**Product**
A bench autosampler for liquid chromatography (HPLC). It takes measured samples from capped vials and puts them, one after another, into the high-pressure stream between pump and column.

**Who needs it and why**
Analytical laboratories that run long series overnight. Injecting by hand ties up a technician and scatters the results.

**Goals**
- Holds at least 100 vials, loaded from the front as one removable batch. Pulling the batch out takes no more than 20 N.
- Injects 5 to 50 µl, settable in steps of 0.1 µl or finer.
- Works in a stream of up to 400 bar.
- Cleans whatever touches the sample, inside and out, between vials.
- Notices a missing vial, and a leak. Leaks must not reach mains or controller.
- Runs from its own keys and screen.

**Must fit**
- Vials 12 x 32 mm: body 11.6 mm, cap 11 mm, septum lid.
- Pump and column: 1/16 inch capillary with 10-32 coned fittings, reached from the front.
- A 500 ml wash bottle, 86 mm across, carried on the instrument with its drips caught.
- Mains 100 to 240 V by C13 cord; 9-pin serial link with a start signal.

**Limits**
- Width 350 mm, height 500 mm, depth 700 mm including bottle and front connections.
- 30 kg at most, for two people to lift.

**Environment**
Indoor bench. Water, methanol, ethanol and acetonitrile flow through it; the outside is wiped with ethanol.

**Business**
- 200 a year.
- Middle price: cost matters, but not ahead of clean, repeatable injections.

**Maker**
An instrument shop for sheet metal and machining. There is no budget for hardened moulds, and its press brake cannot fold a U that is deeper than it is wide.

## Design

**What moves, and what carries the pressure**

The first choice is where the 400 bar goes. The needle could be part of the high-pressure path, but then a 400 bar tube must follow it over every vial. I prefer a fixed loop. A syringe draws the sample into a PTFE tube behind the needle, the needle pushes it through a port into the loop, and a rotary valve switches the loop into the stream. Only the valve, loop, unions and short steel capillaries see full pressure, and none of them moves with the needle.

The second choice is whether rack or needle travels. At a pitch of 16.5 mm, 104 vials in 8 columns need 13 rows, so a moving rack sweeps 198 mm beyond its own length. That fits 700 mm, but the depth is spent on empty space, and the drive must let go of the rack at every loading. With a needle gantry the same depth takes 15 rows: 120 vials in a rack of 304 x 140 x 28 mm. The furthest pocket is 243.5 mm back and 140 mm across from the parked needle. The axes travel 246 and 142 mm.

Both horizontal axes use steppers whose shafts are lead screws of 8 mm lead, so a full step is 8/200 = 0.04 mm. A belt on a 40 mm pulley circumference gives 0.2 mm, which would do, but it adds idlers and tensioning. The long rods are 10 mm stainless over 375 mm. With 38 N on the middle of one, taken as simply supported, it bends 38 x 375³/(48 x 193,000 x 481) = 0.45 mm, upwards, away from the vial's floor. The left block runs on bushes. The right one only rides its rod in a fork, so the rods need not be exactly parallel.

**Getting through a septum and out again**

A thin needle alone would pull a vacuum in the vial and lift the vial on the way out. So three things come down on one slider, each sprung separately. An acetal foot lands on the cap, and its cone centres it. A bevelled vent needle of 1.6 mm pierces the septum and stops. The blunt 0.7 mm sample needle goes on through it, to 1.5 mm above the vial's floor, while air enters through the gap between the two. The foot's springs press with about 8 N at rest and 18 N at the bottom, and strip the vial off as the needles rise.

Over an empty pocket the foot's 15 mm boss sinks between the neighbouring caps, at least 8 mm further than on a vial. A sensor that watches one of the foot's pins tells the two apart.

If the needle meets a floor, all springs together push back with about 38 N. The screw stands 38 mm behind the middle of that force and 20 mm behind the rods. At a friction of 0.2, which has its own lever, this wedges the 24 mm high slider on its rods with 38 x 38/(24 - 2 x 0.2 x 20) = 90 N at each end, and adds 36 N. With 20 N of preload in the anti-backlash nut and 30 % efficiency, the 2 mm lead needs 94 x 2/(2π x 0.3) = 100 N mm. The motor is rated at 140.

**Measuring 0.1 µl**

The syringe uses the same screw drive: 2/200 = 0.01 mm a step. Above a bore of 3.57 mm one step exceeds 0.1 µl. I take 3.3 mm, which gives 8.55 mm² x 0.01 = 0.086 µl, and 513 µl over the 60 mm stroke, enough to rinse with. The barrel is honed borosilicate glass and the plunger tip is PTFE with two narrow oversize lands. A bought three-way selector joins the syringe to the bottle or the needle.

The loop is 198 mm of 0.8 mm bore, 99.6 µl, so the largest injection fills half of it.

For washing, the needles dip into a PEEK cup. Solvent pushed through the needle rises round both and spills into a drained gutter. The valve's waste ends in the same gutter, level with the port's seal, so nothing siphons.

**Holding the valve shut**

Six ports open on a lapped steel face, and a PEEK rotor seal with three grooves joins them in pairs. Only a 6.5 mm boss touches the seal. Pressure over all of it would push with 33.2 mm² x 40 MPa = 1,330 N. Four disc springs press with 1,530 N. At a friction of 0.4 the seal then needs 1,530 x 0.4 x 2.2 = 1,350 N mm to turn. The geared stepper gives 3 Nm and drives a cross pin against the flanks of a notch, 60 degrees apart.

What sample and stream touch is 316 stainless, PEEK, PTFE or glass. All four bear water, methanol, ethanol and acetonitrile.

**Wet in front, mains behind**

A bulkhead 82 mm from the rear divides the case. Supply and controller lie behind it. Valve, syringe, selector, port and wash cup lie in front, over a polypropylene tray that falls 1.1 degrees to an outlet, with a leak sensor just above its floor. The needle's own fitting travels above the rack, outside the tray. The pump and column unions pass through the front.

**What the shop can make 200 times**

- Case and chassis are laser-cut and folded steel: 1.5 mm DC01, powder-coated, outside, and mostly 1.5 and 2 mm galvanised inside. Inner panels stand 0.15 mm back a side for the powder. The cover would be a U 310 mm wide and over 420 mm deep, which the brake cannot fold, so its left side is butt-welded to a 30 mm leg.
- The front plate is 4 mm PET. It bears ethanol, and a laser cuts its 27 key openings, long ones included.
- Rack, sliders and foot are milled from acetal, so there are no moulds. Pockets are 12.2 mm, with a lead-in.
- Left gantry block and carriage are milled aluminium, with their parallel bores made in one set-up.
- The leak tray is thermoformed, which needs draft and round corners but only a simple milled tool.
- Valve parts, unions and port are turned, then milled and drilled where needed. The stator is the slow one; I estimate 23 minutes, still to be tested.
- Motors with their screws, supply, display, sensors, selector, bearings and fittings are bought.

The rack slides on a T-guide that holds it down and admits it one way round. A 13 N pot magnet keeps it home.

**Order of assembly**

Base pan, plinth, feet and leak tray come first. The finished valve is lowered in, then the bulkhead with syringe drive and supply, then the bay with port and wash well. The gantry goes in from above, before front panel and top rail. Bezel with console and unions, controller, and rear panel with bottle tray follow. Cover, hatch and rack close it.

**Check against the brief**

- Vials: met, 120.
- Pull on the rack: met by calculation. Magnet 13 N, plus friction of 0.25 on 1.14 kg of rack and 0.6 kg of full vials, makes 17.3 N.
- Steps: met, 0.086 µl. The accuracy of a 5 µl injection is to be tested.
- 400 bar: the spring load balances 1,530/33.2 = 46 MPa, and the loop's wall sees 40 x 0.80/0.48 = 67 MPa, where annealed 316 yields at about 205. Met by calculation; tightness to be tested.
- Washing inside and out: provided; carry-over to be tested.
- Missing vial: sensed; to be tested.
- Leak: sensed in the tray, to be tested; missed at the needle's fitting, which drips into the rack's bay, and at the front connections, which drip outside the case. Eight 6 mm holes drain the bay's floor into the leak tray, four beside port and wash well and four to the right of the rack. But the floor is level, and its left rear edge lies beyond the tray. Whether rack and floor hold back drips from the needle's fitting has to be tested. The front unions need a drip cup with a second sensor. The cup's shape, which must leave room for a spanner, and the sensor's plug on the controller still have to be worked out.
- Leaks kept from mains and controller: met for the fittings. The wash and waste tubes do cross the rear compartment, but in one piece and at about 50 mm height or lower, below supply, controller and the mains inlet, whose body starts at 56 mm.
- Pump and column: met, with a 10-32 coned port for each in the front.
- Wash bottle: met, 86 mm on a tray floor of 89.5 x 101 mm. The tray's walls are 95 mm high. Walls of 20 mm would hold under 170 ml, which catches drips but not a broken bottle, whose solvent could run down towards the mains inlet and catch fire. As built, 89.5 x 101 x 93.5 mm is 845 ml, against an estimated 600 ml in a bottle filled to the brim and 150 ml of broken glass. The tray is 104 mm wide, so the brake can still fold it.
- Own keys and screen, serial link with start signal: provided.
- Wiping with ethanol: the PET plate bears it; powder coat and ABS key caps are to be tested.
- Mains: met, with a 100 to 240 V supply of 75 W against about 32 W of listed loads.
- Width 311 mm over the screw heads, height 450 mm, depth about 600 mm with bottle tray and column capillary: met.
- Mass: met, about 26.7 kg against 30. But the model has no grips yet, and 8 mm under the plinth is too little for fingers. Grips for two people have to be worked out.
- Cost: not costed; parts and shop hours must be priced before release.

One weak spot is my own trade-off: the needle leaves about 0.1 ml in a vial. The other is a hazard, and stays open. The window has no door: the needle guard passes 9 mm above the caps but is open on one side, and below its sensor arm on both, so a hand can get under the needles. The window needs a door with a switch that cuts the current of the gantry and needle motors when it opens, but not the valve's, which would block the pump if it stopped halfway; the column's capillary must then be led round it. Hinge, catch and the switch's circuit still have to be worked out. Large steel blanks do not fit the tumbler, so their edges are brushed by hand.

The model that follows has no door, front drip cup or grips. Please do not release it while hands can reach the needles. As it runs overnight on flammable solvents, the unnoticed leaks hold it up too.

design.py (build123d, millimetres) builds the pieces and their assembly, and ends with product, the parts list, where each made piece names the folder of its shop programs. Its other words: bodies: what moves as one, the first standing still; joins: how the copies of a body hold; joints: a tree, each at 0 in the pose drawn; after: joints that move first; holds_by: the pair that keeps a setting, or hand, or load; loose: taken away before the rest moves; stops: copies that meet at the end of a range; couples: gears, screws, belts and cables; followers: pushed along until they touch; springs: their two ends; order: each copy with the way it comes from, and how far; show: about six seconds of the product at work; comes_out: pulls right out; carries: the load of its use; yearly: how many are made in a year; spec: the ratings, loads, sizes and flows of such a product; harnesses: wires and cables with their ends, holds and runs, cut to length. Part 1 of 4:

FILE: design.py
"""HPLC autosampler: a three-axis needle over a 120-vial rack, a syringe drive and a six-port injection valve."""
from math import cos, radians, sin, tan

from build123d import *


UP, DOWN, FRONT, REAR, LEFT, RIGHT = (0, 0, 1), (0, 0, -1), (-1, 0, 0), (1, 0, 0), (0, 1, 0), (0, -1, 0)
ON_BASE = (Align.CENTER, Align.CENTER, Align.MIN)

# Case: the console faces -x, the hatch -y
T, THICK = 1.5, 2  # the two sheets; all but the cover bend at an inside radius of one thickness
DEPTH, HALF, TOP, FOOT = 480, 155, 450, 8
BEZEL, SEAM, COVER_R, COVER_WELD = 23, 0.4, 2.5, 420
INNER, FLOOR, PAINT = HALF - T, FOOT + 2 * T, 0.15
NEST = INNER - PAINT  # pan and panels leave room for the powder coat
WAVE_HIGH, WAVE_LOW, WAVE_FROM, WAVE_TO, WAVE_RADII = 55, 22, 390, 443, (80, 115)
HATCH_FROM, HATCH_TO, HATCH_TOP = 240, 456, 305
SCREW_X, SCREW_Z, SCREW_HIGH, SCREW_LOW = [31.5 + 110 * i for i in range(5)], (249, 434), 64, 31
CASE_HEAD, CASE_HOLE, M3_HOLE, M4_HOLE, CLINCH_HOLE = 5.6, 3.6, 3.4, 4.5, 4.2
PLUG_X, PLUG_Z, PLUG_HOLE = (336.5, 363), 35.5, 10
TRAY_L, TRAY_W, TRAY_H, TRAY_Y, TRAY_Z = 91, 104, 95, -93, 164  # the bottle's tray holds all of a broken bottle
WINDOW_LEFT, WINDOW_RIGHT, WINDOW_TOP, REVEAL = 76, -142, 295, 11
BAY_Z = 150  # the window's sill
BAY_POST, BAY_WALL = 42, 244
PAN_TOP, LIP, BULKHEAD_X, BAY_END = 72, 17, 398, 336
RAIL_Y, RAIL_LOW, RAIL_TIES, GROMMET_HOLE, LOOM_HOLE, TIE_HOLE = -40, 415, (70, 190, 340), 16, 25, 4
LEAK_WALL, LEAK_POST, LEAK_FALL, OUTLET_D = 1.6, 20, 1.1, 8  # the leak tray's floor falls by degrees
LEAK_RIM = FOOT + T + LEAK_POST + LEAK_WALL
ELBOW_Z = -LEAK_WALL - 1  # under its gasket

# Console
PLATE_LOW, PLATE_HIGH, PLATE_HALF, PLATE_T, FOIL_T = 325, 447, 154, 4, 0.25
SCREEN_LEFT, SCREEN_RIGHT, SCREEN_LOW, SCREEN_HIGH = 141, -15, 339, 442
KEY_ROWS, KEY_ROUND, KEY_LONG, KEY_SHORT = [369 + 19.5 * i for i in range(4)], 12, (19, 6), (12, 6)
ARROW_Y, ARROW_STEP, SOFT_KEY_Z = -70.3, 12.8, 347.5
KEY_TRAVEL, STANDOFF, SWITCH_H = 1, 10, 4
UNION_Y, UNION_Z, UNION_D, UNION_OUT, UNION_IN = (-60, -90), 44, 19, 13, 23

COLUMNS, ROWS, VIAL_PITCH, POCKET_D, POCKET_DEPTH = 8, 15, 16.5, 12.2, 22
FIRST_X, FIRST_Y, RACK_W, RACK_H = 74.5, 5.5, 140, 28
RACK_FRONT, RACK_L, RACK_EARS, RACK_NOTCH, MAGNET_Z = 30, 292, 12, 33, 15
GUIDE_FROM, GUIDE_W, SPACER_W, SLOT_NECK, SLOT_W, SLOT_Z = 44, 30, 18, 18.3, 31, (1.7, 4.7)  # the T-guide and its slot
GRIP_X, GRIP_SLOT, MAGNET_H, MAGNET_THREAD = 17, (70, 18), 4.5, 10
RACK_Y = FIRST_Y - (COLUMNS - 1) * VIAL_PITCH / 2

# Gantry, from the parked needle
NEEDLE_X, NEEDLE_Y, HEAD_Z = 62, 30, 303
X_TRAVEL, Y_TRAVEL, OVERRUN, FAST_LEAD = 246, 142, 2, 8
X_ROD_D, Y_ROD_D, LIFT_ROD_D, ROD_PLAY = 10, 8, 6, 0.05
X_ROD_Y, X_ROD_Z, X_SCREW_Z, X_SENSOR_Z = (78, -134), 324, 351, 290
Y_AXIS_X, Y_AXIS_Z, Y_ROD_STEP, ROD_SEAT, Y_SENSOR = 68, 282, 26, 10, (12, 29)
LEFT_BLOCK = (-38, 22), (0, 24), (-34, 82)
RIGHT_BLOCK = (-11, 13), (-16, 0), (-34, 54)
CARRIAGE = (-12, 18), (-12, 34), (-34, 34)
NEMA17, NEMA11, PILOT_HOLE, NUT_HOLES, NUT_BORE, MOTOR_SINK = 31, 23, 22.5, 16, 10.4, 7.7
BUSH_WALL, BUSH_L, BUSH_TIGHT, DOWEL_D, DOWEL_Y, LOOM_Y, LOOM_Z = 1, 15, 0.06, 3, 10, 130, 277

# Screw drive of needle and syringe, from the working axis at the top of the stroke
STROKE, SLIDER_H, SLOW_LEAD, NUT_SINK, SLIDER_TAIL = 60, 24, 2, 7, 49.5
LIFT_ROD_X, LIFT_ROD_Y, LIFT_SCREW_X, FRAME_NOSE, FRAME_BACK, FRAME_HALF = 14, 9, 34, 9, 56, 16
FRAME_NUT_Z, FRAME_H, DOWEL_FIT, DOWEL_SLOT = (-9, -33), STROKE + SLIDER_H, DOWEL_D + 0.02, 4
LIFT_MOTOR_L, LIFT_TORQUE = 51, 140
GUARD_X, GUARD_W, GUARD_DROP, GUARD_TOP, GUARD_SIDE, GUARD_TIE = -20.5, 30, 106, 40, 18, (33, 24)
NEEDLE_D, NEEDLE_BORE, NEEDLE_TIP, VENT_D, VENT_TIP, VENT_BEVEL = 0.7, 0.4, -84.5, 1.6, -86.5, 60
HOLDER_H, HOLDER_STEM, HOLDER_GUIDE, HOLDER_FLATS, FERRULE_D, FERRULE_Z = 13, 4, 12, (9, 6), 3.5, (3, 6.5)
LOCATOR, LOCATOR_Z, LOCATOR_BOSS, LOCATOR_CONE, VENT_BAR_Z, VENT_BAR_H = (16, 31, 16), -90, (15, 9), 13, -72, 5
BAR_SEAT, BAR_SLOT = 10, (11, 7)  # the locator's slot for the vent bar: its floor, and its width at front and rear
PIN_D, PIN_Y, PIN_SEAT, PIN_GUIDE, VENT_PIN_X, CLIP_GROOVE, HOLDER_GROOVE = 6, 10, 6.5, 16, -10.5, 0.75, (-25, -24.35)
SPRINGS = {  # wire, outside, coils, free length, lower and upper seat
    "Locator spring": (0.7, 9, 24, 84, LOCATOR_Z + LOCATOR[2], -PIN_GUIDE),  # the pair holds the vial down with 8 to 18 N
    "Vent spring": (0.8, 9, 20, 72, VENT_BAR_Z + VENT_BAR_H, -PIN_GUIDE),  # pierces with 7 N before it gives
    "Needle spring": (0.5, 6, 8, 22, HOLDER_GROOVE[0] + 0.6, -HOLDER_GUIDE),  # gives at 4 N, on a vial's floor
}
BARREL_D, BARREL_BORE, BARREL_FROM, BARREL_TO, TIP_Z, TIP_L = 8, 3.3, 10, 81.6, 72, 6  # 500 microlitres in 60
SYRINGE_X, SYRINGE_Y, SYRINGE_Z, SELECTOR_Z = 372, -120, 104, 96

# Fluid ports and valve
HP_THREAD, HP_PITCH, HP_CORE, HP_PILOT, HP_CONE, HP_CONE_AT, HP_DEPTH = 4.83, 0.794, 4.05, 1.65, 40, 6.2, 11.5  # 10-32 UNF coned port
LP_THREAD, LP_PITCH, LP_CORE, LP_DEPTH = 6.35, 0.907, 5.45, 7  # 1/4-28 UNF flat-bottom port
TUBE_D, TUBE_R, FINE_BORE, LOOP_BORE, LOOP_LEG = 1.6, 6, 0.3, 0.8, 44  # 1/16 inch capillary
PORT_H, PORT_SPIGOT, SEAL_Z, SEAL_H, SEAL_MOUTH, PORT_FLATS, PORT_NUT_FLATS = 33, 9, 8, 5, 2.4, (14, 8), (9, 4)
WELL_STEP, WELL_BLOCK, CUP, WEIR, GUTTER_W, SUMP = 30, ((-10, 36), (-9, 9), (0, 37)), (3, 30), (2, 1), 8, (6, 10)
DRAIN_X, WASTE_X, DRAIN_D, DRAIN_BORE, WASTE_BORE = 8, 22, 3.2, 2.4, 1.5
VALVE_R, VALVE_BORE, VALVE_BOLTS, VALVE_TOP, VALVE_BACK, VALVE_FLOOR = 21, 25, 17, 4, -36, -24.8
FLANGE_Z, BEARING_D, PIN_HOLES, WEEP_Z, STOP_PIN_D, FLAG_R = (5, 10), 24, (2.05, 2.3), -2, 4, 28
PORT_CIRCLE, PORT_TILT, PORT_MOUTH, ROTOR_T, DRIVE_PINS = 2, 30, 14.5, 3, 5.5
STEM_D, SHAFT_HEAD, STOP_PIN_Z, SWING, NOTCH_AT, NOTCH_DEPTH, DISC_H = 10, -11, -32.5, 60, 90, 7, 1.2
VALVE_X, VALVE_Y, VALVE_Z = 270, -50, 85
COUPLING_Z, COUPLING_L, HUB_BORE, HUB_DEPTH, GEAR_FACE, GEAR_HOLES, GEAR_L = -40, 28, 8, 8, -80, 28, 35

# Rocker switch of the mains inlet, from the rocker's pivot
ROCKER_X, ROCK, ROCKER_Z, TRUNNION, ROCKER_PLAY = 15.5, 12, (-2, 4), (2, 15), 0.1
TOWER_D, TOWER_END, TOGGLE_D, TOGGLE_SEATS = 5.5, -7.5, 3, (-3.5, 2.5)
TOGGLE_WIRE, TOGGLE_COIL, TOGGLE_FREE, TOGGLE_RATE = 0.35, 2.8, 8, 1.25
BLADE_L, BLADE_W, BLADE_T, BLADE_R, BLADE_TOP, BLADE_SLOPE = 8, 5.8, 0.4, 1, -9, 30  # the chamber's sides keep it from twisting
TERMINAL_W, TERMINAL_T, TERMINAL_L, TERMINAL_Z, CHAMBER_HALF, CHAMBER_FLOOR = 4.8, 0.8, 12, (-12, -7.5), 3, -15
KEEL_Z = (TERMINAL_Z[0] * cos(radians(BLADE_SLOPE - ROCK)) + TERMINAL_T / 2) / cos(radians(BLADE_SLOPE))  # a flank of the blade lies on the centre terminal
SHOULDER_Z = KEEL_Z + BLADE_L / 2 * tan(radians(BLADE_SLOPE))
CONTACT_Y = Vector(0, BLADE_L / 2 - BLADE_R, SHOULDER_Z + BLADE_R * tan(radians(45 - BLADE_SLOPE / 2))).rotate(Axis.X, ROCK).Y + BLADE_R  # where its shoulder lands

# Boards
BOARD_T, BOARD_L, BOARD_W = 1.6, 180, 110
BOARD_HOLES = [(x, y) for x in (5, BOARD_L / 2, BOARD_L - 5) for y in (5, BOARD_W - 5)]
KEY_BOARD = [(-149, 328), (143, 328), (143, 353), (-25.5, 353), (-25.5, 438), (-149, 438)]
KEY_NETS = [f"ROW{i}" for i in range(5)] + [f"COL{i}" for i in range(6)]
DISPLAY_NETS, SERIAL_NETS = ["+5V", "GND", "LCD_TX", "LCD_RX"], ["RS_TX", "RS_RX", "GND", "MARK_C", "MARK_E"]
COILS, SENSOR_PLUGS = ("1B", "1A", "2A", "2B"), {"vial": "J13", "inject": "J14", "rack": "J15", "leak": "J16"}
KEY_BOARD_HOLES = [(-130, 417.75), (-130, 378.75), (-55, 424), (-70.3, 380), (102, 333), (26, 333), (-90, 333)]


def at(x, y, z, way):
    return Location(Plane((x, y, z), z_dir=way))


def behind(places, grip):
    """Where the nuts sit for screws that pass through so much metal."""
    return [place * Pos(0, 0, -grip) * Rot(180, 0, 0) for place in places]


def square(pitch):
    return [Pos(x, y) for x in (-pitch / 2, pitch / 2) for y in (-pitch / 2, pitch / 2)]


def ring(radius, start=30):
    return [Rot(0, 0, start + 120 * i) * Pos(radius, 0) for i in range(3)]


def right_side(points):
    return [at(x, -HALF, z, RIGHT) for x, z in points]


def left_side(points):
    return [at(x, HALF, z, LEFT) for x, z in points]


# Where the units stand
CONSOLE = Location(Plane((0, 0, 0), x_dir=LEFT, z_dir=REAR))
HEAD = Pos(NEEDLE_X, NEEDLE_Y, HEAD_Z)
SYRINGE = Pos(SYRINGE_X, SYRINGE_Y, SYRINGE_Z) * Rot(0, 0, 90)  # on the wet side of the bulkhead, facing the hatch
VALVE = Location(Plane((VALVE_X, VALVE_Y, VALVE_Z), x_dir=DOWN, z_dir=RIGHT))
BEAM_X, BACK_X = NEEDLE_X + Y_AXIS_X, BULKHEAD_X + THICK
LEFT_Y, RIGHT_Y = NEEDLE_Y + CARRIAGE[1][1] + OVERRUN, NEEDLE_Y + CARRIAGE[1][0] - Y_TRAVEL
BLOCK_FRONT, BLOCK_OUT = BEAM_X + LEFT_BLOCK[0][0], LEFT_Y + LEFT_BLOCK[1][1]
X_MOTOR, X_NUT = at(BACK_X, X_ROD_Y[0], X_SCREW_Z, FRONT), at(BLOCK_FRONT, X_ROD_Y[0], X_SCREW_Z, FRONT)
Y_MOTOR, Y_NUT = at(BEAM_X, BLOCK_OUT, Y_AXIS_Z, RIGHT), at(BEAM_X, NEEDLE_Y + CARRIAGE[1][1], Y_AXIS_Z, LEFT) * Rot(0, 0, 90)
CONTROLLER = Location(Plane((BULKHEAD_X + STANDOFF, -140, 295), x_dir=LEFT, z_dir=REAR))
SUPPLY = Location(Plane((BACK_X, 85, 180), x_dir=LEFT, z_dir=REAR))
INLET, SERIAL, FAN = (Location(Plane((x, y, z), x_dir=LEFT, z_dir=REAR)) for x, y, z in ((DEPTH, 95, 70), (DEPTH - T, 95, 290), (DEPTH - T, 5, 385)))
ROCKER = INLET * Pos(ROCKER_X, 0) * Rot(-ROCK, 0, 0)  # switched off
SWITCH_TERMINALS = [Pos(ROCKER_X, y, z) for y, z in zip((0, CONTACT_Y + TERMINAL_T / 2), TERMINAL_Z)]  # live from the fuse, live to the supply
PORT, WELL = (Pos(NEEDLE_X + step, NEEDLE_Y, BAY_Z) for step in (0, WELL_STEP))
LEAK_OUTLET = Pos(372, -45, FLOOR + 2.5) * Rot(0, LEAK_FALL, 0)  # on the leak tray's floor
LEAK_SENSOR = Pos(BULKHEAD_X, -52, 42)
UNIONS = [at(0, y, UNION_Z, FRONT) for y in UNION_Y]
DRIVES = (HEAD, SYRINGE)
MAGNET = at(RACK_FRONT + RACK_L + MAGNET_H, RACK_Y, BAY_Z + MAGNET_Z, REAR)
COLLAR = Location(Plane((BLOCK_FRONT - OVERRUN, X_ROD_Y[0], X_ROD_Z), x_dir=LEFT, z_dir=FRONT))

# Port mouths; valve ports 1 to 6: pump, column, loop, needle port, waste, loop
STATOR_PORTS = [Rot(0, 0, -60 * i) * Pos(PORT_CIRCLE, 0) * Rot(0, PORT_TILT, 0) * Pos(0, 0, PORT_MOUTH) for i in range(6)]
HP_PORTS = [VALVE * port for port in STATOR_PORTS] + behind(UNIONS, UNION_IN) + [UNIONS[1] * Pos(0, 0, UNION_OUT)] + behind([PORT], PORT_SPIGOT)
WELL_PORTS = [at(x, 0, 0, DOWN) for x in (WASTE_X, DRAIN_X)]
LP_PORTS = [HEAD * Pos(0, 0, FERRULE_Z[1] + LP_DEPTH), SYRINGE * Pos(0, 0, SELECTOR_Z + 12), SYRINGE * at(0, 12, SELECTOR_Z, LEFT), *(WELL * port for port in WELL_PORTS)]

# Keys, in the console's plane
ROUND_KEYS = [Pos(-101.5 - 19 * i, z) for z in KEY_ROWS for i in range(3)]
LONG_KEYS = [Pos(13 + 25.4 * i, SOFT_KEY_Z) for i in range(5)] + [Pos(-35.5, z) for z in KEY_ROWS]
SHORT_KEYS = [Pos(ARROW_Y + side * ARROW_STEP, z) for z in KEY_ROWS[::2] for side in (-1, 1)]
SHORT_KEYS += [Pos(ARROW_Y, KEY_ROWS[2] + side * ARROW_STEP) * Rot(0, 0, 90) for side in (-1, 1)]
KEYS = ROUND_KEYS + LONG_KEYS + SHORT_KEYS
DISPLAY_HOLES = [(y, z) for y in (SCREEN_LEFT + 5.5, SCREEN_RIGHT - 5.5) for z in (359, 435)]

TO_FRONT, TO_REAR = ([*right_side([(x, z) for z in SCREW_Z]), *left_side([(x, z) for z in SCREW_Z])] for x in (SCREW_X[0], SCREW_X[-1]))
TO_PAN = right_side([(SCREW_X[0], SCREW_HIGH), (SCREW_X[1], SCREW_HIGH), (SCREW_X[-1], SCREW_LOW)]) + left_side([(x, SCREW_LOW) for x in SCREW_X])
COVER_SCREWS = TO_FRONT + TO_REAR + TO_PAN
HATCH_TO_PAN = right_side([(SCREW_X[2], SCREW_HIGH), (SCREW_X[3], SCREW_HIGH), (443.5, 38.5)])
HATCH_TO_STRIP = right_side([((HATCH_FROM + HATCH_TO) / 2 + side * 65, HATCH_TOP - 5.5) for side in (-1, 1)])

# Inner fixings
FEET = [at(x, y, FOOT, DOWN) for x in (60, 440) for y in (-125, 125)]
UNDER_FRONT, UNDER_BULKHEAD, UNDER_REAR = ([at(x, y, FOOT, DOWN) for y in (-100, 100)] for x in (SCREW_X[0], BULKHEAD_X + 11, SCREW_X[-1] - 2))
BRACKET_Y = (VALVE_Y - VALVE_BACK, VALVE_Y - GEAR_FACE - THICK)
UNDER_VALVE = [at(VALVE_X + x, y + 12, FOOT, DOWN) for y in BRACKET_Y for x in (-16, 16)]
GEAR_CORNERS = square(GEAR_HOLES * cos(radians(45)))
FLOOR_SCREWS = UNDER_FRONT + UNDER_BULKHEAD + UNDER_REAR + UNDER_VALVE
BEZEL_SCREWS = [at(BEZEL, y, z, REAR) for y in (-120, 120) for z in (90, 312)]
SILL_SCREWS = [at(SCREW_X[0], y, BAY_Z, UP) for y in (-131, 60)]
GUIDE_SCREWS = [at(x, RACK_Y, BAY_Z - T, DOWN) for x in (62, 180, 305)]
WELL_FIXINGS = [at(x, 0, 0, DOWN) for x in (-5, 31)]
WELL_SCREWS = [WELL * fixing * Pos(0, 0, T) for fixing in WELL_FIXINGS]
LEAK_POSTS = [Pos(x, y, FOOT + T) for x, y in ((100, -142), (320, -142), (320, -23), (80, 57))]
LEAK_SENSOR_SCREW = LEAK_SENSOR * at(THICK, 0, 0, REAR)
BAY_SCREWS = [at(BACK_X, y, BAY_Z - 10, REAR) for y in (-28, 20)]
BAY_DRAINS = [Pos(x, y, BAY_Z) for xs, y in (((46, 75, 105, 134), 44), ((50, 140, 230, 320), -129)) for x in xs]  # beside the rack, over the leak tray
RAIL_SCREWS = [at(x, RAIL_Y - 11, z, way) for x, way in ((BEZEL - T, FRONT), (BACK_X, REAR)) for z in (RAIL_LOW + 7, RAIL_LOW + 23)]
TRAY_SCREWS = [at(DEPTH + THICK, TRAY_Y + y, TRAY_Z + z, REAR) for y in (-42, 42) for z in (-9, TRAY_H + 9)]
INLET_EARS = [Pos(0, y, 2) for y in (-20, 20)]
INLET_SCREWS = [INLET * ear for ear in INLET_EARS]
SERIAL_SCREWS = [SERIAL * Pos(x, 0, T) for x in (-12.5, 12.5)]
FAN_SCREWS = [FAN * corner * Pos(0, 0, T) for corner in square(50)]
SUPPLY_SCREWS = behind([SUPPLY * Pos(x, 0) for x in (-27.5, 27.5)], THICK)
PLATE_Y = SYRINGE_Y + FRAME_BACK
PLATE_SCREWS = [at(BACK_X, PLATE_Y + 12, z, REAR) for z in (75, 190)]
SYRINGE_SCREWS = [SYRINGE * at(FRAME_BACK + THICK, y, z, REAR) for y, z in ((0, FRAME_NUT_Z[0]), (0, FRAME_NUT_Z[1]), (-7, SELECTOR_Z), (7, SELECTOR_Z))]
DOWELS = [at(FRAME_BACK, DOWEL_Y, z, FRONT) for z in FRAME_NUT_Z]
GUARD_SCREWS = [at(FRAME_BACK - T, GUARD_SIDE + 10, z, FRONT) for z in FRAME_NUT_Z]
LOOM_SCREWS = [at(BLOCK_FRONT - THICK, LEFT_Y + y, LOOM_Z, FRONT) for y in (6, 18)]
X_ROD_SCREWS = [at(x, y, X_ROD_Z, way) for x, way in ((BACK_X, REAR), (BEZEL - T, FRONT)) for y in X_ROD_Y]
X_MOTOR_SCREWS = [X_MOTOR * corner * Pos(0, 0, THICK) for corner in square(NEMA17)]
BULKHEAD_GROMMETS = [at(BULKHEAD_X, y, z, REAR) for y, z in ((-22, 428), (10, 426), (105, 250), (10, 85), (-26, 48), (-92, 163))]  # plugs pass them
TUBE_TIES = [at(BULKHEAD_X, -138, z, FRONT) for z in (310, 370)]
TUBE_BRIDGE = Pos(BULKHEAD_X, -133.5, 250)  # tied here, the needle tube passes under and behind the gantry's right block
REAR_GROMMETS = [at(DEPTH - T, y, 30, REAR) for y in (-60, -30)]
STUD_FLANGE = 0.8
EARTHS = [at(BACK_X, 125, 100, REAR), at(BACK_X, -133, 215, REAR), at(440, STUD_FLANGE - INNER, 335, LEFT), at(430, STUD_FLANGE - INNER, 250, LEFT)]  # mains, bonding, cover, hatch
SENSORS = [at(BULKHEAD_X + 0.2, X_ROD_Y[0], X_SENSOR_Z, REAR), at(BEAM_X + Y_SENSOR[0], LEFT_Y + 0.2, Y_AXIS_Z + Y_SENSOR[1], LEFT)]
SENSORS += [drive * Pos(LIFT_ROD_X, 0, 0.2) for drive in DRIVES]
VALVE_SENSORS = [VALVE * Rot(0, 0, NOTCH_AT + side * SWING / 2) * at(FLAG_R, 0, VALVE_BACK - 0.2, DOWN) for side in (1, -1)]  # see the stop pin at load and at inject
VIAL_SENSOR = at(0, GUARD_SIDE + 0.2, -29, LEFT)  # on the head; a locator pin stays before it only over a vial
RACK_SENSOR = at(RACK_FRONT + RACK_L + RACK_EARS - 1, 0, BAY_Z - 0.2, DOWN)  # it sees the rack's ear only while the locator can still centre the vials
LOOP_TIE = Pos(220, RAIL_Y - THICK / 2, RAIL_LOW + 9) * Rot(0, -40, 0)  # slanted, so that the head's wires and tube hang clear of the rail
DISPLAY_SOCKET = (30, 405)
TIE_MOUNTS = [Location(Plane(point, x_dir=along, z_dir=way)) for point, way, along in (
    ((BULKHEAD_X, 105, 215), FRONT, DOWN), ((BACK_X, 50, 255), REAR, LEFT), ((BACK_X, 18, 200), REAR, UP), ((BACK_X, -15, 180), REAR, DOWN),
    ((VALVE_X, BRACKET_Y[1], 56), RIGHT, REAR), ((210, -10, BAY_Z - T), DOWN, FRONT))]
LIFT_RODS = [Pos(LIFT_ROD_X, y) for y in (-LIFT_ROD_Y, LIFT_ROD_Y)]


def block(xs, ys, zs):
    return Pos(xs[0], ys[0], zs[0]) * Solid.make_box(xs[1] - xs[0], ys[1] - ys[0], zs[1] - zs[0])


def fold(plane, corners, start, end, t=T, r=None):
    """A folded strip whose outside runs anticlockwise through the corners."""
    outside = [Vector(corner) for corner in corners]
    normals = [Vector(UP).cross(b - a).normalized() for a, b in zip(outside, outside[1:])]
    inside = [corner + t * (a + b) for corner, a, b in zip(outside, [Vector(), *normals], [*normals, Vector()])]
    with BuildPart() as strip:
        with BuildSketch(plane.offset(start)) as side:
            Polygon(*outside, *inside[::-1], align=None)
            for bends, radius in ((outside[1:-1], (r or t) + t), (inside[1:-1], r or t)):
                fillet([side.vertices().sort_by_distance(bend)[0] for bend in bends], radius)
        extrude(amount=end - start, dir=plane.z_dir)
    return strip.part


def pan(length, width, depth):
    """A tray open to +z; ears on its walls close the corners to a hairline."""
    with BuildPart() as tray:
        for plane, span, reach, ear in ((Plane.XZ, length / 2, width / 2, T + 0.2), (Plane.YZ, width / 2, length / 2, 0)):
            add(fold(plane, [(-span, depth), (-span, 0), (span, 0), (span, depth)], 2 * T - reach, reach - 2 * T))
            with BuildSketch(plane):
                with Locations(*[(side * (span - T / 2), (depth + 2.5 * T) / 2) for side in (-1, 1)]):
                    Rectangle(T, depth - 2.5 * T)
            extrude(amount=reach - ear, both=True)
    return tray.part


def drills(places, d, depth=6):
    return [place * Pos(0, 0, -depth) * Solid.make_cylinder(d / 2, depth) for place in places]


def countersinks(places):
    return [place * turned([(CASE_HOLE / 2, -T - 1), (CASE_HOLE / 2, (CASE_HOLE - CASE_HEAD) / 2), (CASE_HEAD / 2, 0)]) for place in places]


def turned(outline, bore=0):
    """A round piece from its outline of (radius, z)."""
    with BuildPart() as piece:
        with BuildSketch(Plane.XZ):
            Polygon((bore / 2, outline[0][1]), *outline, (bore / 2, outline[-1][1]), align=None)
        revolve(axis=Axis.Z)
    return piece.part


def tube(d, bore, start, end):
    return turned([(d / 2, start), (d / 2, end)], bore)


def flats(top, across, height):
    """What is milled off a round piece for a spanner."""
    return [Pos(0, side * (across / 2 + 3), top - height / 2) * Box(20, 6, height, mode=Mode.PRIVATE) for side in (-1, 1)]


def wave(lift=0):
    """All that lies under the plinth's curved edge, on the right side."""
    with BuildPart() as under:
        with BuildSketch(Plane.XZ.offset(INNER)) as side:
            Polygon((0, 0), (500, 0), (500, WAVE_LOW + lift), (WAVE_TO, WAVE_LOW + lift), (WAVE_FROM, WAVE_HIGH + lift), (0, WAVE_HIGH + lift), align=None)
            for x, radius in zip((WAVE_FROM, WAVE_TO), WAVE_RADII):
                fillet(side.vertices().filter_by_position(Axis.X, x - 1, x + 1), radius)
        extrude(amount=T, dir=RIGHT)
    return under.part


def key_holes(play):
    with BuildSketch() as holes:
        with Locations(ROUND_KEYS):
            Circle(KEY_ROUND / 2 + play)
        for places, (length, width) in ((LONG_KEYS, KEY_LONG), (SHORT_KEYS, KEY_SHORT)):
            with Locations(places):
                SlotOverall(length + 2 * play, width + 2 * play)
    return holes.sketch


def screen():
    return block((-1, T), (SCREEN_RIGHT, SCREEN_LEFT), (SCREEN_LOW, SCREEN_HIGH))


def outlet_hole():
    return drills([Pos(LEAK_OUTLET.position)], 18, 10)


# The case

def make_cover():  # a U this deep won't leave the brake, so its left side is butt-welded on
    with BuildPart() as cover:
        add(fold(Plane.YZ, [(HALF, COVER_WELD), (HALF, TOP), (-HALF, TOP), (-HALF, WAVE_LOW + SEAM)], BEZEL + SEAM, DEPTH, r=COVER_R))
        add([wave(SEAM), block((HATCH_FROM, HATCH_TO), (-HALF, -INNER), (0, HATCH_TOP))], mode=Mode.SUBTRACT)
        add(countersinks(COVER_SCREWS), mode=Mode.SUBTRACT)
    return cover.part


def make_cover_side():
    with BuildPart() as side:
        add(block((BEZEL + SEAM, DEPTH), (INNER, HALF), (WAVE_LOW + SEAM, COVER_WELD)))
        add(countersinks(COVER_SCREWS), mode=Mode.SUBTRACT)
    return side.part


def make_hatch():
    with BuildPart() as hatch:
        add(block((HATCH_FROM + SEAM, HATCH_TO - SEAM), (-HALF, -INNER), (FOOT, HATCH_TOP - SEAM)))
        add([wave(SEAM), *countersinks(HATCH_TO_PAN + HATCH_TO_STRIP)], mode=Mode.SUBTRACT)
    return hatch.part


def make_hatch_strip():
    with BuildPart() as strip:
        add(block((HATCH_FROM + 15, HATCH_TO - 15), (-INNER, T - INNER), (HATCH_TOP - 12, HATCH_TOP + 14)))
        add(drills(HATCH_TO_STRIP, CLINCH_HOLE), mode=Mode.SUBTRACT)
    return strip.part


def make_plinth():
    with BuildPart() as plinth:
        add(fold(Plane.YZ, [(-HALF, WAVE_LOW), (-HALF, FOOT), (HALF, FOOT), (HALF, WAVE_LOW)], BEZEL + SEAM, DEPTH))
        add(wave() & block((BEZEL + SEAM, DEPTH), (-HALF, -INNER), (WAVE_LOW, TOP)))
        add(drills(right_side([(x, PLUG_Z) for x in PLUG_X]), PLUG_HOLE) + drills(FEET + FLOOR_SCREWS, M3_HOLE) + outlet_hole(), mode=Mode.SUBTRACT)
    return plinth.part


def make_bezel():  # its corners are not welded, and keep their bend reliefs
    with BuildPart() as bezel:
        add(Location(Plane((0, 0, (TOP + FOOT) / 2), x_dir=DOWN, z_dir=REAR)) * pan(TOP - FOOT, 2 * HALF, BEZEL))
        add([block((0, T), (WINDOW_RIGHT, WINDOW_LEFT), (BAY_Z, WINDOW_TOP)), screen()], mode=Mode.SUBTRACT)
        with BuildSketch(Plane(CONSOLE)):
            add(key_holes(0.7))
            with Locations(DISPLAY_HOLES + KEY_BOARD_HOLES):
                Circle(CLINCH_HOLE / 2)
        extrude(amount=T, mode=Mode.SUBTRACT)
        add(drills(UNIONS, 10.2), mode=Mode.SUBTRACT)
    return bezel.part


def make_window_frame():
    left, right, top = WINDOW_LEFT + T, WINDOW_RIGHT - T, WINDOW_TOP + T
    return fold(Plane.YZ, [(left, BAY_Z), (left, top), (right, top), (right, BAY_Z)], T, REVEAL)


def console_sheet(thickness, play):
    with BuildPart() as sheet:
        with BuildSketch():
            with Locations((0, (PLATE_LOW + PLATE_HIGH) / 2)):
                RectangleRounded(2 * PLATE_HALF, PLATE_HIGH - PLATE_LOW, 1.5)
            add(key_holes(play), mode=Mode.SUBTRACT)
        extrude(amount=thickness)
    return sheet.part


def make_front_plate():  # clear PET, which bears alcohol, as sheet glass takes round holes only
    return console_sheet(PLATE_T, 0.45)


def make_plate_foil():  # the white adhesive layer that bonds the plate to the bezel
    return console_sheet(FOIL_T, 0.7) - CONSOLE.inverse() * screen()


def make_tray():  # a channel, welded tight between its end and its plate
    left, right, top = TRAY_Y + TRAY_W / 2, TRAY_Y - TRAY_W / 2, TRAY_Z + TRAY_H
    return fold(Plane.YZ, [(right, top), (right, TRAY_Z), (left, TRAY_Z), (left, top)], DEPTH + THICK, DEPTH + THICK + TRAY_L - T)


def make_tray_end():
    with BuildPart() as end:
        with BuildSketch(Plane.YZ.offset(DEPTH + THICK + TRAY_L - T)) as face:
            with Locations((TRAY_Y, TRAY_Z + TRAY_H / 2)):
                Rectangle(TRAY_W, TRAY_H)
            fillet(face.vertices().group_by(Axis.Y)[0], 2 * T)
        extrude(amount=T)
    return end.part


def make_tray_plate():  # welded to the tray's floor and side walls
    with BuildPart() as plate:
        with BuildSketch(Plane.YZ.offset(DEPTH)):
            with Locations((TRAY_Y, TRAY_Z + TRAY_H / 2)):
                RectangleRounded(TRAY_W, TRAY_H + 30, 3)
        extrude(amount=THICK)
        add(drills(TRAY_SCREWS, M3_HOLE), mode=Mode.SUBTRACT)
    return plate.part


# The chassis

def make_base_pan():
    with BuildPart() as base:
        add(fold(Plane.YZ, [(-NEST, PAN_TOP), (-NEST, FOOT + T), (NEST, FOOT + T), (NEST, PAN_TOP)], BEZEL + SEAM, DEPTH))
        add(drills(TO_PAN + HATCH_TO_PAN + FEET + behind(LEAK_POSTS, 0), CLINCH_HOLE) + drills(FLOOR_SCREWS, M3_HOLE), mode=Mode.SUBTRACT)
        add(drills(right_side([(x, PLUG_Z) for x in PLUG_X]), PLUG_HOLE + 4) + outlet_hole(), mode=Mode.SUBTRACT)
    return base.part


def make_front_panel():
    x, sill = BEZEL - T, BAY_Z - T
    with BuildPart() as panel:
        add(fold(Plane.XY, [(x + LIP, NEST), (x, NEST), (x, -NEST), (x + LIP, -NEST)], PAN_TOP + 0.5, TOP - 5))
        add(fold(Plane.XZ, [(x, TOP - 5), (x, FLOOR), (x + LIP, FLOOR)], 2 * T - NEST, NEST - 2 * T))
        add(block((x, BEZEL), (WINDOW_RIGHT - 2, WINDOW_LEFT + 2), (sill - 2.5 * T, WINDOW_TOP + 1)), mode=Mode.SUBTRACT)
        add(fold(Plane.XZ, [(x + LIP, sill), (x, sill), (x, sill - 4 * T)], -WINDOW_LEFT, -WINDOW_RIGHT))
        for ys, zs in (((-105, -45), (28, 60)), ((-115, -45), (340, 372)), ((5, 55), (385, 425))):  # unions, key cable, display cable
            add(block((x, BEZEL), ys, zs), mode=Mode.SUBTRACT)
        add(drills(TO_FRONT + UNDER_FRONT + SILL_SCREWS, CLINCH_HOLE) + drills(BEZEL_SCREWS + RAIL_SCREWS[:2], M3_HOLE, T), mode=Mode.SUBTRACT)
        add(drills(X_ROD_SCREWS[2:], M4_HOLE), mode=Mode.SUBTRACT)
    return panel.part


def make_rear_panel():
    with BuildPart() as panel:
        add(fold(Plane.XY, [(DEPTH - LIP, -NEST), (DEPTH, -NEST), (DEPTH, NEST), (DEPTH - LIP, NEST)], PAN_TOP + 0.5, TOP - 5))
        add(fold(Plane.XZ, [(DEPTH - LIP, FLOOR), (DEPTH, FLOOR), (DEPTH, TOP - 2)], 2 * T - NEST, NEST - 2 * T))
        with BuildSketch(Plane.YZ.offset(DEPTH - T)):
            for unit, size in ((INLET, (48.4, 28.4)), (SERIAL, (19, 10.5))):
                with Locations((unit.position.Y, unit.position.Z)):
                    RectangleRounded(*size, 1)
            with Locations((FAN.position.Y, FAN.position.Z)), GridLocations(0, 6.5, 1, 7):
                SlotOverall(52, 4)
            with Locations((FAN.position.Y, 130)), GridLocations(0, 6.5, 1, 9):
                SlotOverall(70, 4)
        extrude(amount=T, mode=Mode.SUBTRACT)
        add(drills(TO_REAR + UNDER_REAR + TRAY_SCREWS + INLET_SCREWS, CLINCH_HOLE), mode=Mode.SUBTRACT)
        add(drills(FAN_SCREWS + SERIAL_SCREWS, M3_HOLE) + drills(behind(REAR_GROMMETS, 0), GROMMET_HOLE), mode=Mode.SUBTRACT)
    return panel.part


def make_bulkhead():
    x, half = BULKHEAD_X, HALF - 6
    with BuildPart() as wall:
        add(fold(Plane.XY, [(x + 12, half), (x, half), (x, -half), (x + 12, -half)], PAN_TOP, 285, THICK))
        add(fold(Plane.XZ, [(x, TOP - 4), (x, FLOOR), (x + 18, FLOOR)], 2 * THICK - half, half - 2 * THICK, THICK))
        add(drills(UNDER_BULKHEAD + behind([CONTROLLER * Pos(*hole) for hole in BOARD_HOLES], STANDOFF), CLINCH_HOLE), mode=Mode.SUBTRACT)
        add(drills(BAY_SCREWS + RAIL_SCREWS[2:] + SUPPLY_SCREWS + PLATE_SCREWS + X_MOTOR_SCREWS + [LEAK_SENSOR_SCREW], M3_HOLE), mode=Mode.SUBTRACT)
        add(drills(X_ROD_SCREWS[:2], M4_HOLE) + drills(EARTHS[:2], 4) + drills(TUBE_TIES, TIE_HOLE) + drills(behind(SENSORS[:1], 0.2), 5), mode=Mode.SUBTRACT)
        add(drills([TUBE_BRIDGE * at(0, y, 0, FRONT) for y in (-4.5, 4.5)], TIE_HOLE), mode=Mode.SUBTRACT)
        add(drills([X_MOTOR * Pos(0, 0, THICK)], PILOT_HOLE) + drills(behind(BULKHEAD_GROMMETS, 0), LOOM_HOLE), mode=Mode.SUBTRACT)
    return wall.part


def make_bay():
    left, right, under = WINDOW_LEFT + T, WINDOW_RIGHT - T, BAY_Z - T
    with BuildPart() as bay:
        add(fold(Plane.YZ, [(right, WINDOW_TOP), (right, under), (left, under), (left, WINDOW_TOP)], REVEAL + SEAM, BAY_END))
        add(block((BAY_POST, BAY_END), (right, left), (BAY_WALL, WINDOW_TOP)), mode=Mode.SUBTRACT)
        add(block((T + SEAM, BAY_POST), (WINDOW_RIGHT + T, WINDOW_LEFT - T), (under, BAY_Z)))
        add(fold(Plane.XZ, [(BULKHEAD_X, BAY_Z - LIP), (BULKHEAD_X, BAY_Z), (BAY_END, BAY_Z)], -35, 40))
        add(countersinks(SILL_SCREWS) + drills(BAY_SCREWS, CLINCH_HOLE) + drills(GUIDE_SCREWS + WELL_SCREWS, M3_HOLE), mode=Mode.SUBTRACT)
        add(drills([PORT, *behind(LP_PORTS[3:], 0)], 10.2) + drills(behind([RACK_SENSOR], 0.2), 5) + drills(BAY_DRAINS, 6), mode=Mode.SUBTRACT)
    return bay.part


def make_top_rail():
    with BuildPart() as rail:
        add(fold(Plane.XY, [(BULKHEAD_X, RAIL_Y - 18), (BULKHEAD_X, RAIL_Y), (BEZEL, RAIL_Y), (BEZEL, RAIL_Y - 18)], RAIL_LOW, RAIL_LOW + 30, THICK))
        add(drills(RAIL_SCREWS, CLINCH_HOLE), mode=Mode.SUBTRACT)
        add(drills([at(x, RAIL_Y, RAIL_LOW + z, LEFT) for x in RAIL_TIES for z in (6, 15, 24)], TIE_HOLE), mode=Mode.SUBTRACT)
        add(drills([LOOP_TIE * at(0, THICK / 2, z, LEFT) for z in (-4.5, 4.5)], TIE_HOLE), mode=Mode.SUBTRACT)
    return rail.part


def make_rack_guide():  # on its spacer it forms a T that holds the rack down; its upright stops the rack and takes the magnet
    end, z = RACK_FRONT + RACK_L + MAGNET_H + THICK, BAY_Z + THICK
    with BuildPart() as guide:
        add(fold(Plane.XZ, [(GUIDE_FROM, z), (end, z), (end, BAY_Z + 22)], -RACK_Y - GUIDE_W / 2, -RACK_Y + GUIDE_W / 2, THICK))
        chamfer(guide.edges().filter_by(Axis.Z).group_by(Axis.X)[0], 10)
        add(drills(GUIDE_SCREWS, 3), mode=Mode.SUBTRACT)
    return guide.part


def make_guide_spacer():
    with BuildPart() as spacer:
        add(block((GUIDE_FROM + 6, RACK_FRONT + RACK_L), (RACK_Y - SPACER_W / 2, RACK_Y + SPACER_W / 2), (BAY_Z, BAY_Z + THICK)))
        chamfer(spacer.edges().filter_by(Axis.Z).group_by(Axis.X)[0], 6)
        add(drills(GUIDE_SCREWS, M3_HOLE), mode=Mode.SUBTRACT)
    return spacer.part


def upright(y, half, middle, bolts, bolt_hole):
    face = VALVE * Pos(0, 0, VALVE_Y - y)
    with BuildPart() as bracket:
        add(fold(Plane.YZ, [(y, VALVE_Z + 25), (y, FLOOR), (y + 20, FLOOR)], VALVE_X - half, VALVE_X + half, THICK))
        add(drills([face], middle) + drills([face * bolt for bolt in bolts], bolt_hole) + drills(UNDER_VALVE, CLINCH_HOLE), mode=Mode.SUBTRACT)
    return bracket.part


def make_valve_bracket():
    return upright(BRACKET_Y[0], 32, STEM_D + 2, ring(VALVE_BOLTS), M4_HOLE) - drills(behind(VALVE_SENSORS, 0.2), 5)


def make_motor_bracket():
    return upright(BRACKET_Y[1], 21, PILOT_HOLE, GEAR_CORNERS, M3_HOLE)


def make_syringe_plate():  # carries drive and selector in line
    with BuildPart() as plate:
        add(fold(Plane.XY, [(SYRINGE_X - 18, PLATE_Y), (BULKHEAD_X, PLATE_Y), (BULKHEAD_X, PLATE_Y + 20)], SYRINGE_Z - 42, SYRINGE_Z + SELECTOR_Z + 10, THICK))
        add(drills(SYRINGE_SCREWS, M3_HOLE) + drills(PLATE_SCREWS, CLINCH_HOLE) + drills([SYRINGE * dowel for dowel in DOWELS], DOWEL_D - 0.02), mode=Mode.SUBTRACT)
    return plate.part


# The leak tray lies under unions, port, wash well, valve and syringe

LEAK_BASIN = [(27, -135), (393, -135), (393, -30), (215, -30), (140, 50), (27, 50)]
LEAK_EDGE = [(23.5, -147), (397, -147), (397, -17), (220, -17), (145, 63), (23.5, 63)]


def leak_basin(wall):
    """All that lies above the tray's inside, or so far under it."""
    floor = Plane(LEAK_OUTLET * Pos(0, 0, -wall))
    with BuildPart() as basin:
        with BuildSketch(Plane.XY.offset(LEAK_RIM - wall)) as plan:
            Polygon(*LEAK_BASIN, align=None)
            fillet(plan.vertices(), 14)
            offset(amount=wall)
        extrude(amount=-25, taper=4)
        split(bisect_by=floor)
        fillet(basin.faces().sort_by(Axis.Z)[0].edges(), 4 + wall)
        add(block((0, 420), (-170, 90), (LEAK_RIM - wall, LEAK_RIM + 10)))
        fillet(basin.faces().filter_by(Plane.XY).sort_by(Axis.Z)[0].inner_wires()[0].edges(), 2.5 - wall)
    return basin.part


def leak_rim():
    with BuildSketch() as rim:
        Polygon(*LEAK_EDGE, align=None)
        fillet(rim.vertices(), 6)
    return rim.face()


def make_leak_tray():
    with BuildPart() as tray:
        extrude(leak_rim(), LEAK_RIM)
        add(leak_basin(LEAK_WALL), mode=Mode.INTERSECT)
        add([leak_basin(0), *drills([LEAK_OUTLET * Pos(0, 0, 1)], OUTLET_D + 0.2), *drills(PLACES["Leak tray screw"], M3_HOLE)], mode=Mode.SUBTRACT)
    return tray.part


# The rack

POCKETS = [(FIRST_X - RACK_FRONT + VIAL_PITCH * row, FIRST_Y - RACK_Y - VIAL_PITCH * column) for row in range(ROWS) for column in range(COLUMNS)]


def make_rack():  # its T-slot is shut at the front, so it goes in one way round; its ears keep the magnet off the stop unless it is on the guide
    pocket = turned([(POCKET_D / 2, -POCKET_DEPTH), (POCKET_D / 2, -0.5), (POCKET_D / 2 + 0.5, 0)])
    end = RACK_L + RACK_EARS
    with BuildPart() as rack:
        with BuildSketch():
            with Locations((end / 2, 0)):
                RectangleRounded(end, RACK_W, 4)
            with Locations((RACK_L + 2 * RACK_EARS, 0)):
                RectangleRounded(4 * RACK_EARS, RACK_NOTCH, 6.5, mode=Mode.SUBTRACT)
            with Locations((GRIP_X, 0)):
                SlotOverall(*GRIP_SLOT, rotation=90, mode=Mode.SUBTRACT)
        extrude(amount=RACK_H)
        with Locations([(x, y, RACK_H) for x, y in POCKETS]):
            add(pocket, mode=Mode.SUBTRACT)
        add([block((GRIP_X, end), (-width / 2, width / 2), zs) for width, zs in ((SLOT_NECK, (0, SLOT_Z[1])), (SLOT_W, SLOT_Z))], mode=Mode.SUBTRACT)
        add(drills([at(RACK_L, 0, MAGNET_Z, REAR)], 3, MAGNET_THREAD), mode=Mode.SUBTRACT)
    return rack.part


# The gantry, about its cross screw, with holes as (mouth, way out, diameter, depth, kind)

Y_RODS = [(0, z) for z in (-Y_ROD_STEP, Y_ROD_STEP)]
MOTOR_CORNERS = [(corner.position.X, corner.position.Y) for corner in square(NEMA17)]
ROD_UP, SCREW_UP, ROD_IN = X_ROD_Z - Y_AXIS_Z, X_SCREW_Z - Y_AXIS_Z, X_ROD_Y[0] - LEFT_Y
LEFT_HOLES = [((0, 0, 0), RIGHT, PILOT_HOLE, 24, "drill"), ((Y_SENSOR[0], 0, Y_SENSOR[1]), RIGHT, 5, 24, "fine")]
LEFT_HOLES += [((x, 0, z), RIGHT, *size) for x, z in Y_RODS for size in ((M4_HOLE, 24, "drill"), (Y_ROD_D, ROD_SEAT, "flat"))]
LEFT_HOLES += [((x, 0, z), RIGHT, *size) for x, z in MOTOR_CORNERS for size in ((M3_HOLE, 24, "drill"), (6, MOTOR_SINK, "flat"))]
LEFT_HOLES += [((LEFT_BLOCK[0][0], ROD_IN, z), FRONT, *size) for z, size in ((ROD_UP, (X_ROD_D + 2 * BUSH_WALL, 60, "ream")), (SCREW_UP, (NUT_BORE, 60, "drill")))]
LEFT_HOLES += [((LEFT_BLOCK[0][0], ROD_IN, SCREW_UP + z), FRONT, 3, 9, "tap") for z in (-NUT_HOLES / 2, NUT_HOLES / 2)]
LEFT_HOLES += [((LEFT_BLOCK[0][0], screw.position.Y - LEFT_Y, LOOM_Z - Y_AXIS_Z), FRONT, 3, 9, "tap") for screw in LOOM_SCREWS]
RIGHT_HOLES = [((x, 0, z), LEFT, *size) for x, z in Y_RODS for size in ((M4_HOLE, 16, "drill"), (Y_ROD_D, ROD_SEAT, "flat"))]
FORK_W, FORK_DEPTH = X_ROD_D + 0.05, 11.5
CARRIAGE_HOLES = [((x, CARRIAGE[1][1], z), LEFT, Y_ROD_D + 2 * BUSH_WALL, 46, "ream") for x, z in Y_RODS] + [((0, CARRIAGE[1][1], 0), LEFT, NUT_BORE, 46, "drill")]
CARRIAGE_HOLES += [((x, CARRIAGE[1][1], 0), LEFT, 3, 9, "tap") for x in (-NUT_HOLES / 2, NUT_HOLES / 2)]

CARRIAGE_HOLES += [((CARRIAGE[0][0], y, HEAD_Z + z - Y_AXIS_Z), FRONT, *size) for z in FRAME_NUT_Z for y, size in ((0, (M3_HOLE, 30, "drill")), (GUARD_SIDE + 10, (3, 9, "tap")))]
CARRIAGE_DOWELS = [Pos(-Y_AXIS_X, 0, HEAD_Z - Y_AXIS_Z) * dowel for dowel in DOWELS]
NUT_SCREWS = [Pos(x, 0, 3.5) for x in (-NUT_HOLES / 2, NUT_HOLES / 2)]
DRIVE_HOLES = [((LIFT_ROD_X, y, 0), UP, LIFT_ROD_D, SLIDER_H, "ream") for y in (-LIFT_ROD_Y, LIFT_ROD_Y)]
DRIVE_HOLES += [((LIFT_SCREW_X, 0, 0), UP, *size) for size in ((NUT_BORE, SLIDER_H, "drill"), (PILOT_HOLE, NUT_SINK, "flat"))]
DRIVE_HOLES += [((LIFT_SCREW_X + screw.position.X, 0, 0), UP, 3, NUT_SINK + 9, "tap") for screw in NUT_SCREWS]
DRIVE_HOLES += [((LIFT_SCREW_X + corner.position.X, corner.position.Y, 0), UP, 5, SLIDER_H, "drill") for corner in square(NEMA11)]  # the motor's screws pass
PINS = [(0, -PIN_Y), (0, PIN_Y), (VENT_PIN_X, 0)]
SLIDER_HOLES = DRIVE_HOLES + [((0, 0, 0), UP, HOLDER_STEM, SLIDER_H, "ream"), ((0, 0, -SLIDER_H), DOWN, 7.5, SLIDER_H - HOLDER_GUIDE, "flat")]
SLIDER_HOLES += [hole for x, y in PINS for hole in (((x, y, 0), UP, PIN_D + 0.05, SLIDER_H, "ream"), ((x, y, -SLIDER_H), DOWN, 9.5, SLIDER_H - PIN_GUIDE, "flat"))]
KNOB_THREAD, BUTTON_Z, BUTTON = 12, -10, (8, 3)
PLUNGER_SLIDER_HOLES = DRIVE_HOLES + [((0, 0, 0), UP, KNOB_THREAD - 1, -BUTTON_Z, "flat"), ((0, 0, 0), UP, KNOB_THREAD, -BUTTON_Z - 0.2, "fine")]
BLOCK_R = 2


def bores(holes):
    return [bore for mouth, way, d, depth, _ in holes for bore in drills([at(*mouth, way)], d, depth)]


def drilled_block(size, holes):
    with BuildPart() as piece:
        add(block(*size))
        fillet(piece.edges().filter_by(Axis.Y), BLOCK_R)
        add(bores(holes), mode=Mode.SUBTRACT)
    return piece.part


def make_left_block():
    return drilled_block(LEFT_BLOCK, LEFT_HOLES)


def make_right_block():  # its fork rides on the second rod, so that the rods need not be exactly parallel
    xs, ys, _ = RIGHT_BLOCK
    return drilled_block(RIGHT_BLOCK, RIGHT_HOLES) - block(xs, (ys[0], ys[0] + FORK_DEPTH), (ROD_UP - FORK_W / 2, ROD_UP + FORK_W / 2))


def make_carriage():
    return drilled_block(CARRIAGE, CARRIAGE_HOLES) - drills(CARRIAGE_DOWELS, DOWEL_D - 0.02, 5.5)


def make_loom_arm():  # the gantry's loom is tied to it
    with BuildPart() as arm:
        with BuildSketch(Plane.YZ.offset(BLOCK_FRONT - THICK)):
            with Locations(((LEFT_Y + LOOM_Y) / 2 + 5, LOOM_Z)):
                RectangleRounded(LOOM_Y + 10 - LEFT_Y, 16, 3)
            with Locations((LOOM_Y - 4.5, LOOM_Z), (LOOM_Y + 4.5, LOOM_Z)):
                Circle(TIE_HOLE / 2, mode=Mode.SUBTRACT)
        extrude(amount=THICK)
        add(drills(LOOM_SCREWS, M3_HOLE), mode=Mode.SUBTRACT)
    return arm.part


RODS = {"x": (X_ROD_D, BULKHEAD_X - BEZEL, 4), "y": (Y_ROD_D, LEFT_Y - RIGHT_Y + 2 * ROD_SEAT, 4), "lift": (LIFT_ROD_D, FRAME_H, 3)}
ROD_THREAD = 14


def guide_rod(d, length, thread):
    with BuildPart() as rod:
        Cylinder((d - ROD_PLAY) / 2, length, align=ON_BASE)
        with Locations((0, 0, 0), (0, 0, length)):
            Hole(thread / 2, ROD_THREAD)
    return rod.part


def make_x_rod():
    return guide_rod(*RODS["x"])


def make_y_rod():
    return guide_rod(*RODS["y"])


def make_lift_rod():
    return guide_rod(*RODS["lift"])



def dowel_slot():
    with BuildSketch(Plane(DOWELS[1].position, x_dir=UP, z_dir=REAR)) as slot:
        SlotOverall(DOWEL_SLOT, DOWEL_FIT)
    return slot.sketch.face()


def make_drive_frame():  # the upper dowel places it; the lower one, in a slot, only keeps it upright
    low = -FRAME_H - THICK
    top = Pos(0, 0, THICK)
    with BuildPart() as frame:
        add(fold(Plane.XZ, [(FRAME_NOSE, low), (FRAME_BACK, low), (FRAME_BACK, THICK), (FRAME_NOSE, THICK)], -FRAME_HALF, FRAME_HALF, THICK))
        add(drills([top * rod for rod in LIFT_RODS], M3_HOLE, THICK - low) + drills([top * Pos(LIFT_ROD_X, 0)], 5), mode=Mode.SUBTRACT)
        motor = top * Pos(LIFT_SCREW_X, 0)
        add(drills([motor], PILOT_HOLE) + drills([motor * corner for corner in square(NEMA11)], 2.8), mode=Mode.SUBTRACT)
        add(drills([at(FRAME_BACK, 0, z, REAR) for z in FRAME_NUT_Z], CLINCH_HOLE) + drills(behind(DOWELS[:1], 0), DOWEL_FIT), mode=Mode.SUBTRACT)
        extrude(dowel_slot(), -THICK, mode=Mode.SUBTRACT)
    return frame.part


def slider(nose, half, holes):
    with BuildPart() as piece:
        add(block((nose, SLIDER_TAIL), (-half, half), (-SLIDER_H, 0)))
        fillet(piece.edges().filter_by(Axis.Z), 3)
        add(bores(holes), mode=Mode.SUBTRACT)
    return piece.part


def make_slider():
    return slider(-17, 17, SLIDER_HOLES)


def make_plunger_slider():
    return slider(-9, FRAME_HALF, PLUNGER_SLIDER_HOLES)


def make_needle_guard():  # its arm carries the vial sensor and the loom's tie, its top the needle tube's grommet; open on the hatch's side
    outer, low, high, (tie_x, tie_z) = GUARD_SIDE + T, FRAME_NUT_Z[1] - 7, FRAME_NUT_Z[0] + 7, GUARD_TIE
    with BuildPart() as guard:
        add(fold(Plane.XZ, [(11, GUARD_TOP), (GUARD_X, GUARD_TOP), (GUARD_X, -GUARD_DROP)], -GUARD_W / 2, GUARD_W / 2))
        add(fold(Plane.XY, [(tie_x, outer), (GUARD_X, outer), (GUARD_X, 0)], low, high))
        add(fold(Plane.XY, [(0, GUARD_SIDE), (FRAME_BACK, GUARD_SIDE), (FRAME_BACK, GUARD_SIDE + 15)], low, high))
        add(block((tie_x - 8.5, tie_x + 8.5), (GUARD_SIDE, outer), (high, tie_z + 6)))
        add(drills([Pos(0, 0, GUARD_TOP)], GROMMET_HOLE) + drills(GUARD_SCREWS, M3_HOLE) + drills(behind([VIAL_SENSOR], 0.2), 5), mode=Mode.SUBTRACT)
        add(drills([at(tie_x + x, outer, tie_z, LEFT) for x in (-4.5, 4.5)], TIE_HOLE), mode=Mode.SUBTRACT)
    return guard.part


def stud(d, pitch, length):
    """The outline of a threaded end under a shoulder at z = 0: chamfer, thread, relief."""
    root, relief = d / 2 - 0.7 * pitch, max(1, 1.5 * pitch)
    return [(root, -length), (d / 2, d / 2 - root - length), (d / 2, -relief), (root, -relief), (root, 0)]


def head(d, height, edge=0.5):
    return [(d / 2, 0), (d / 2, height - edge), (d / 2 - edge, height)]
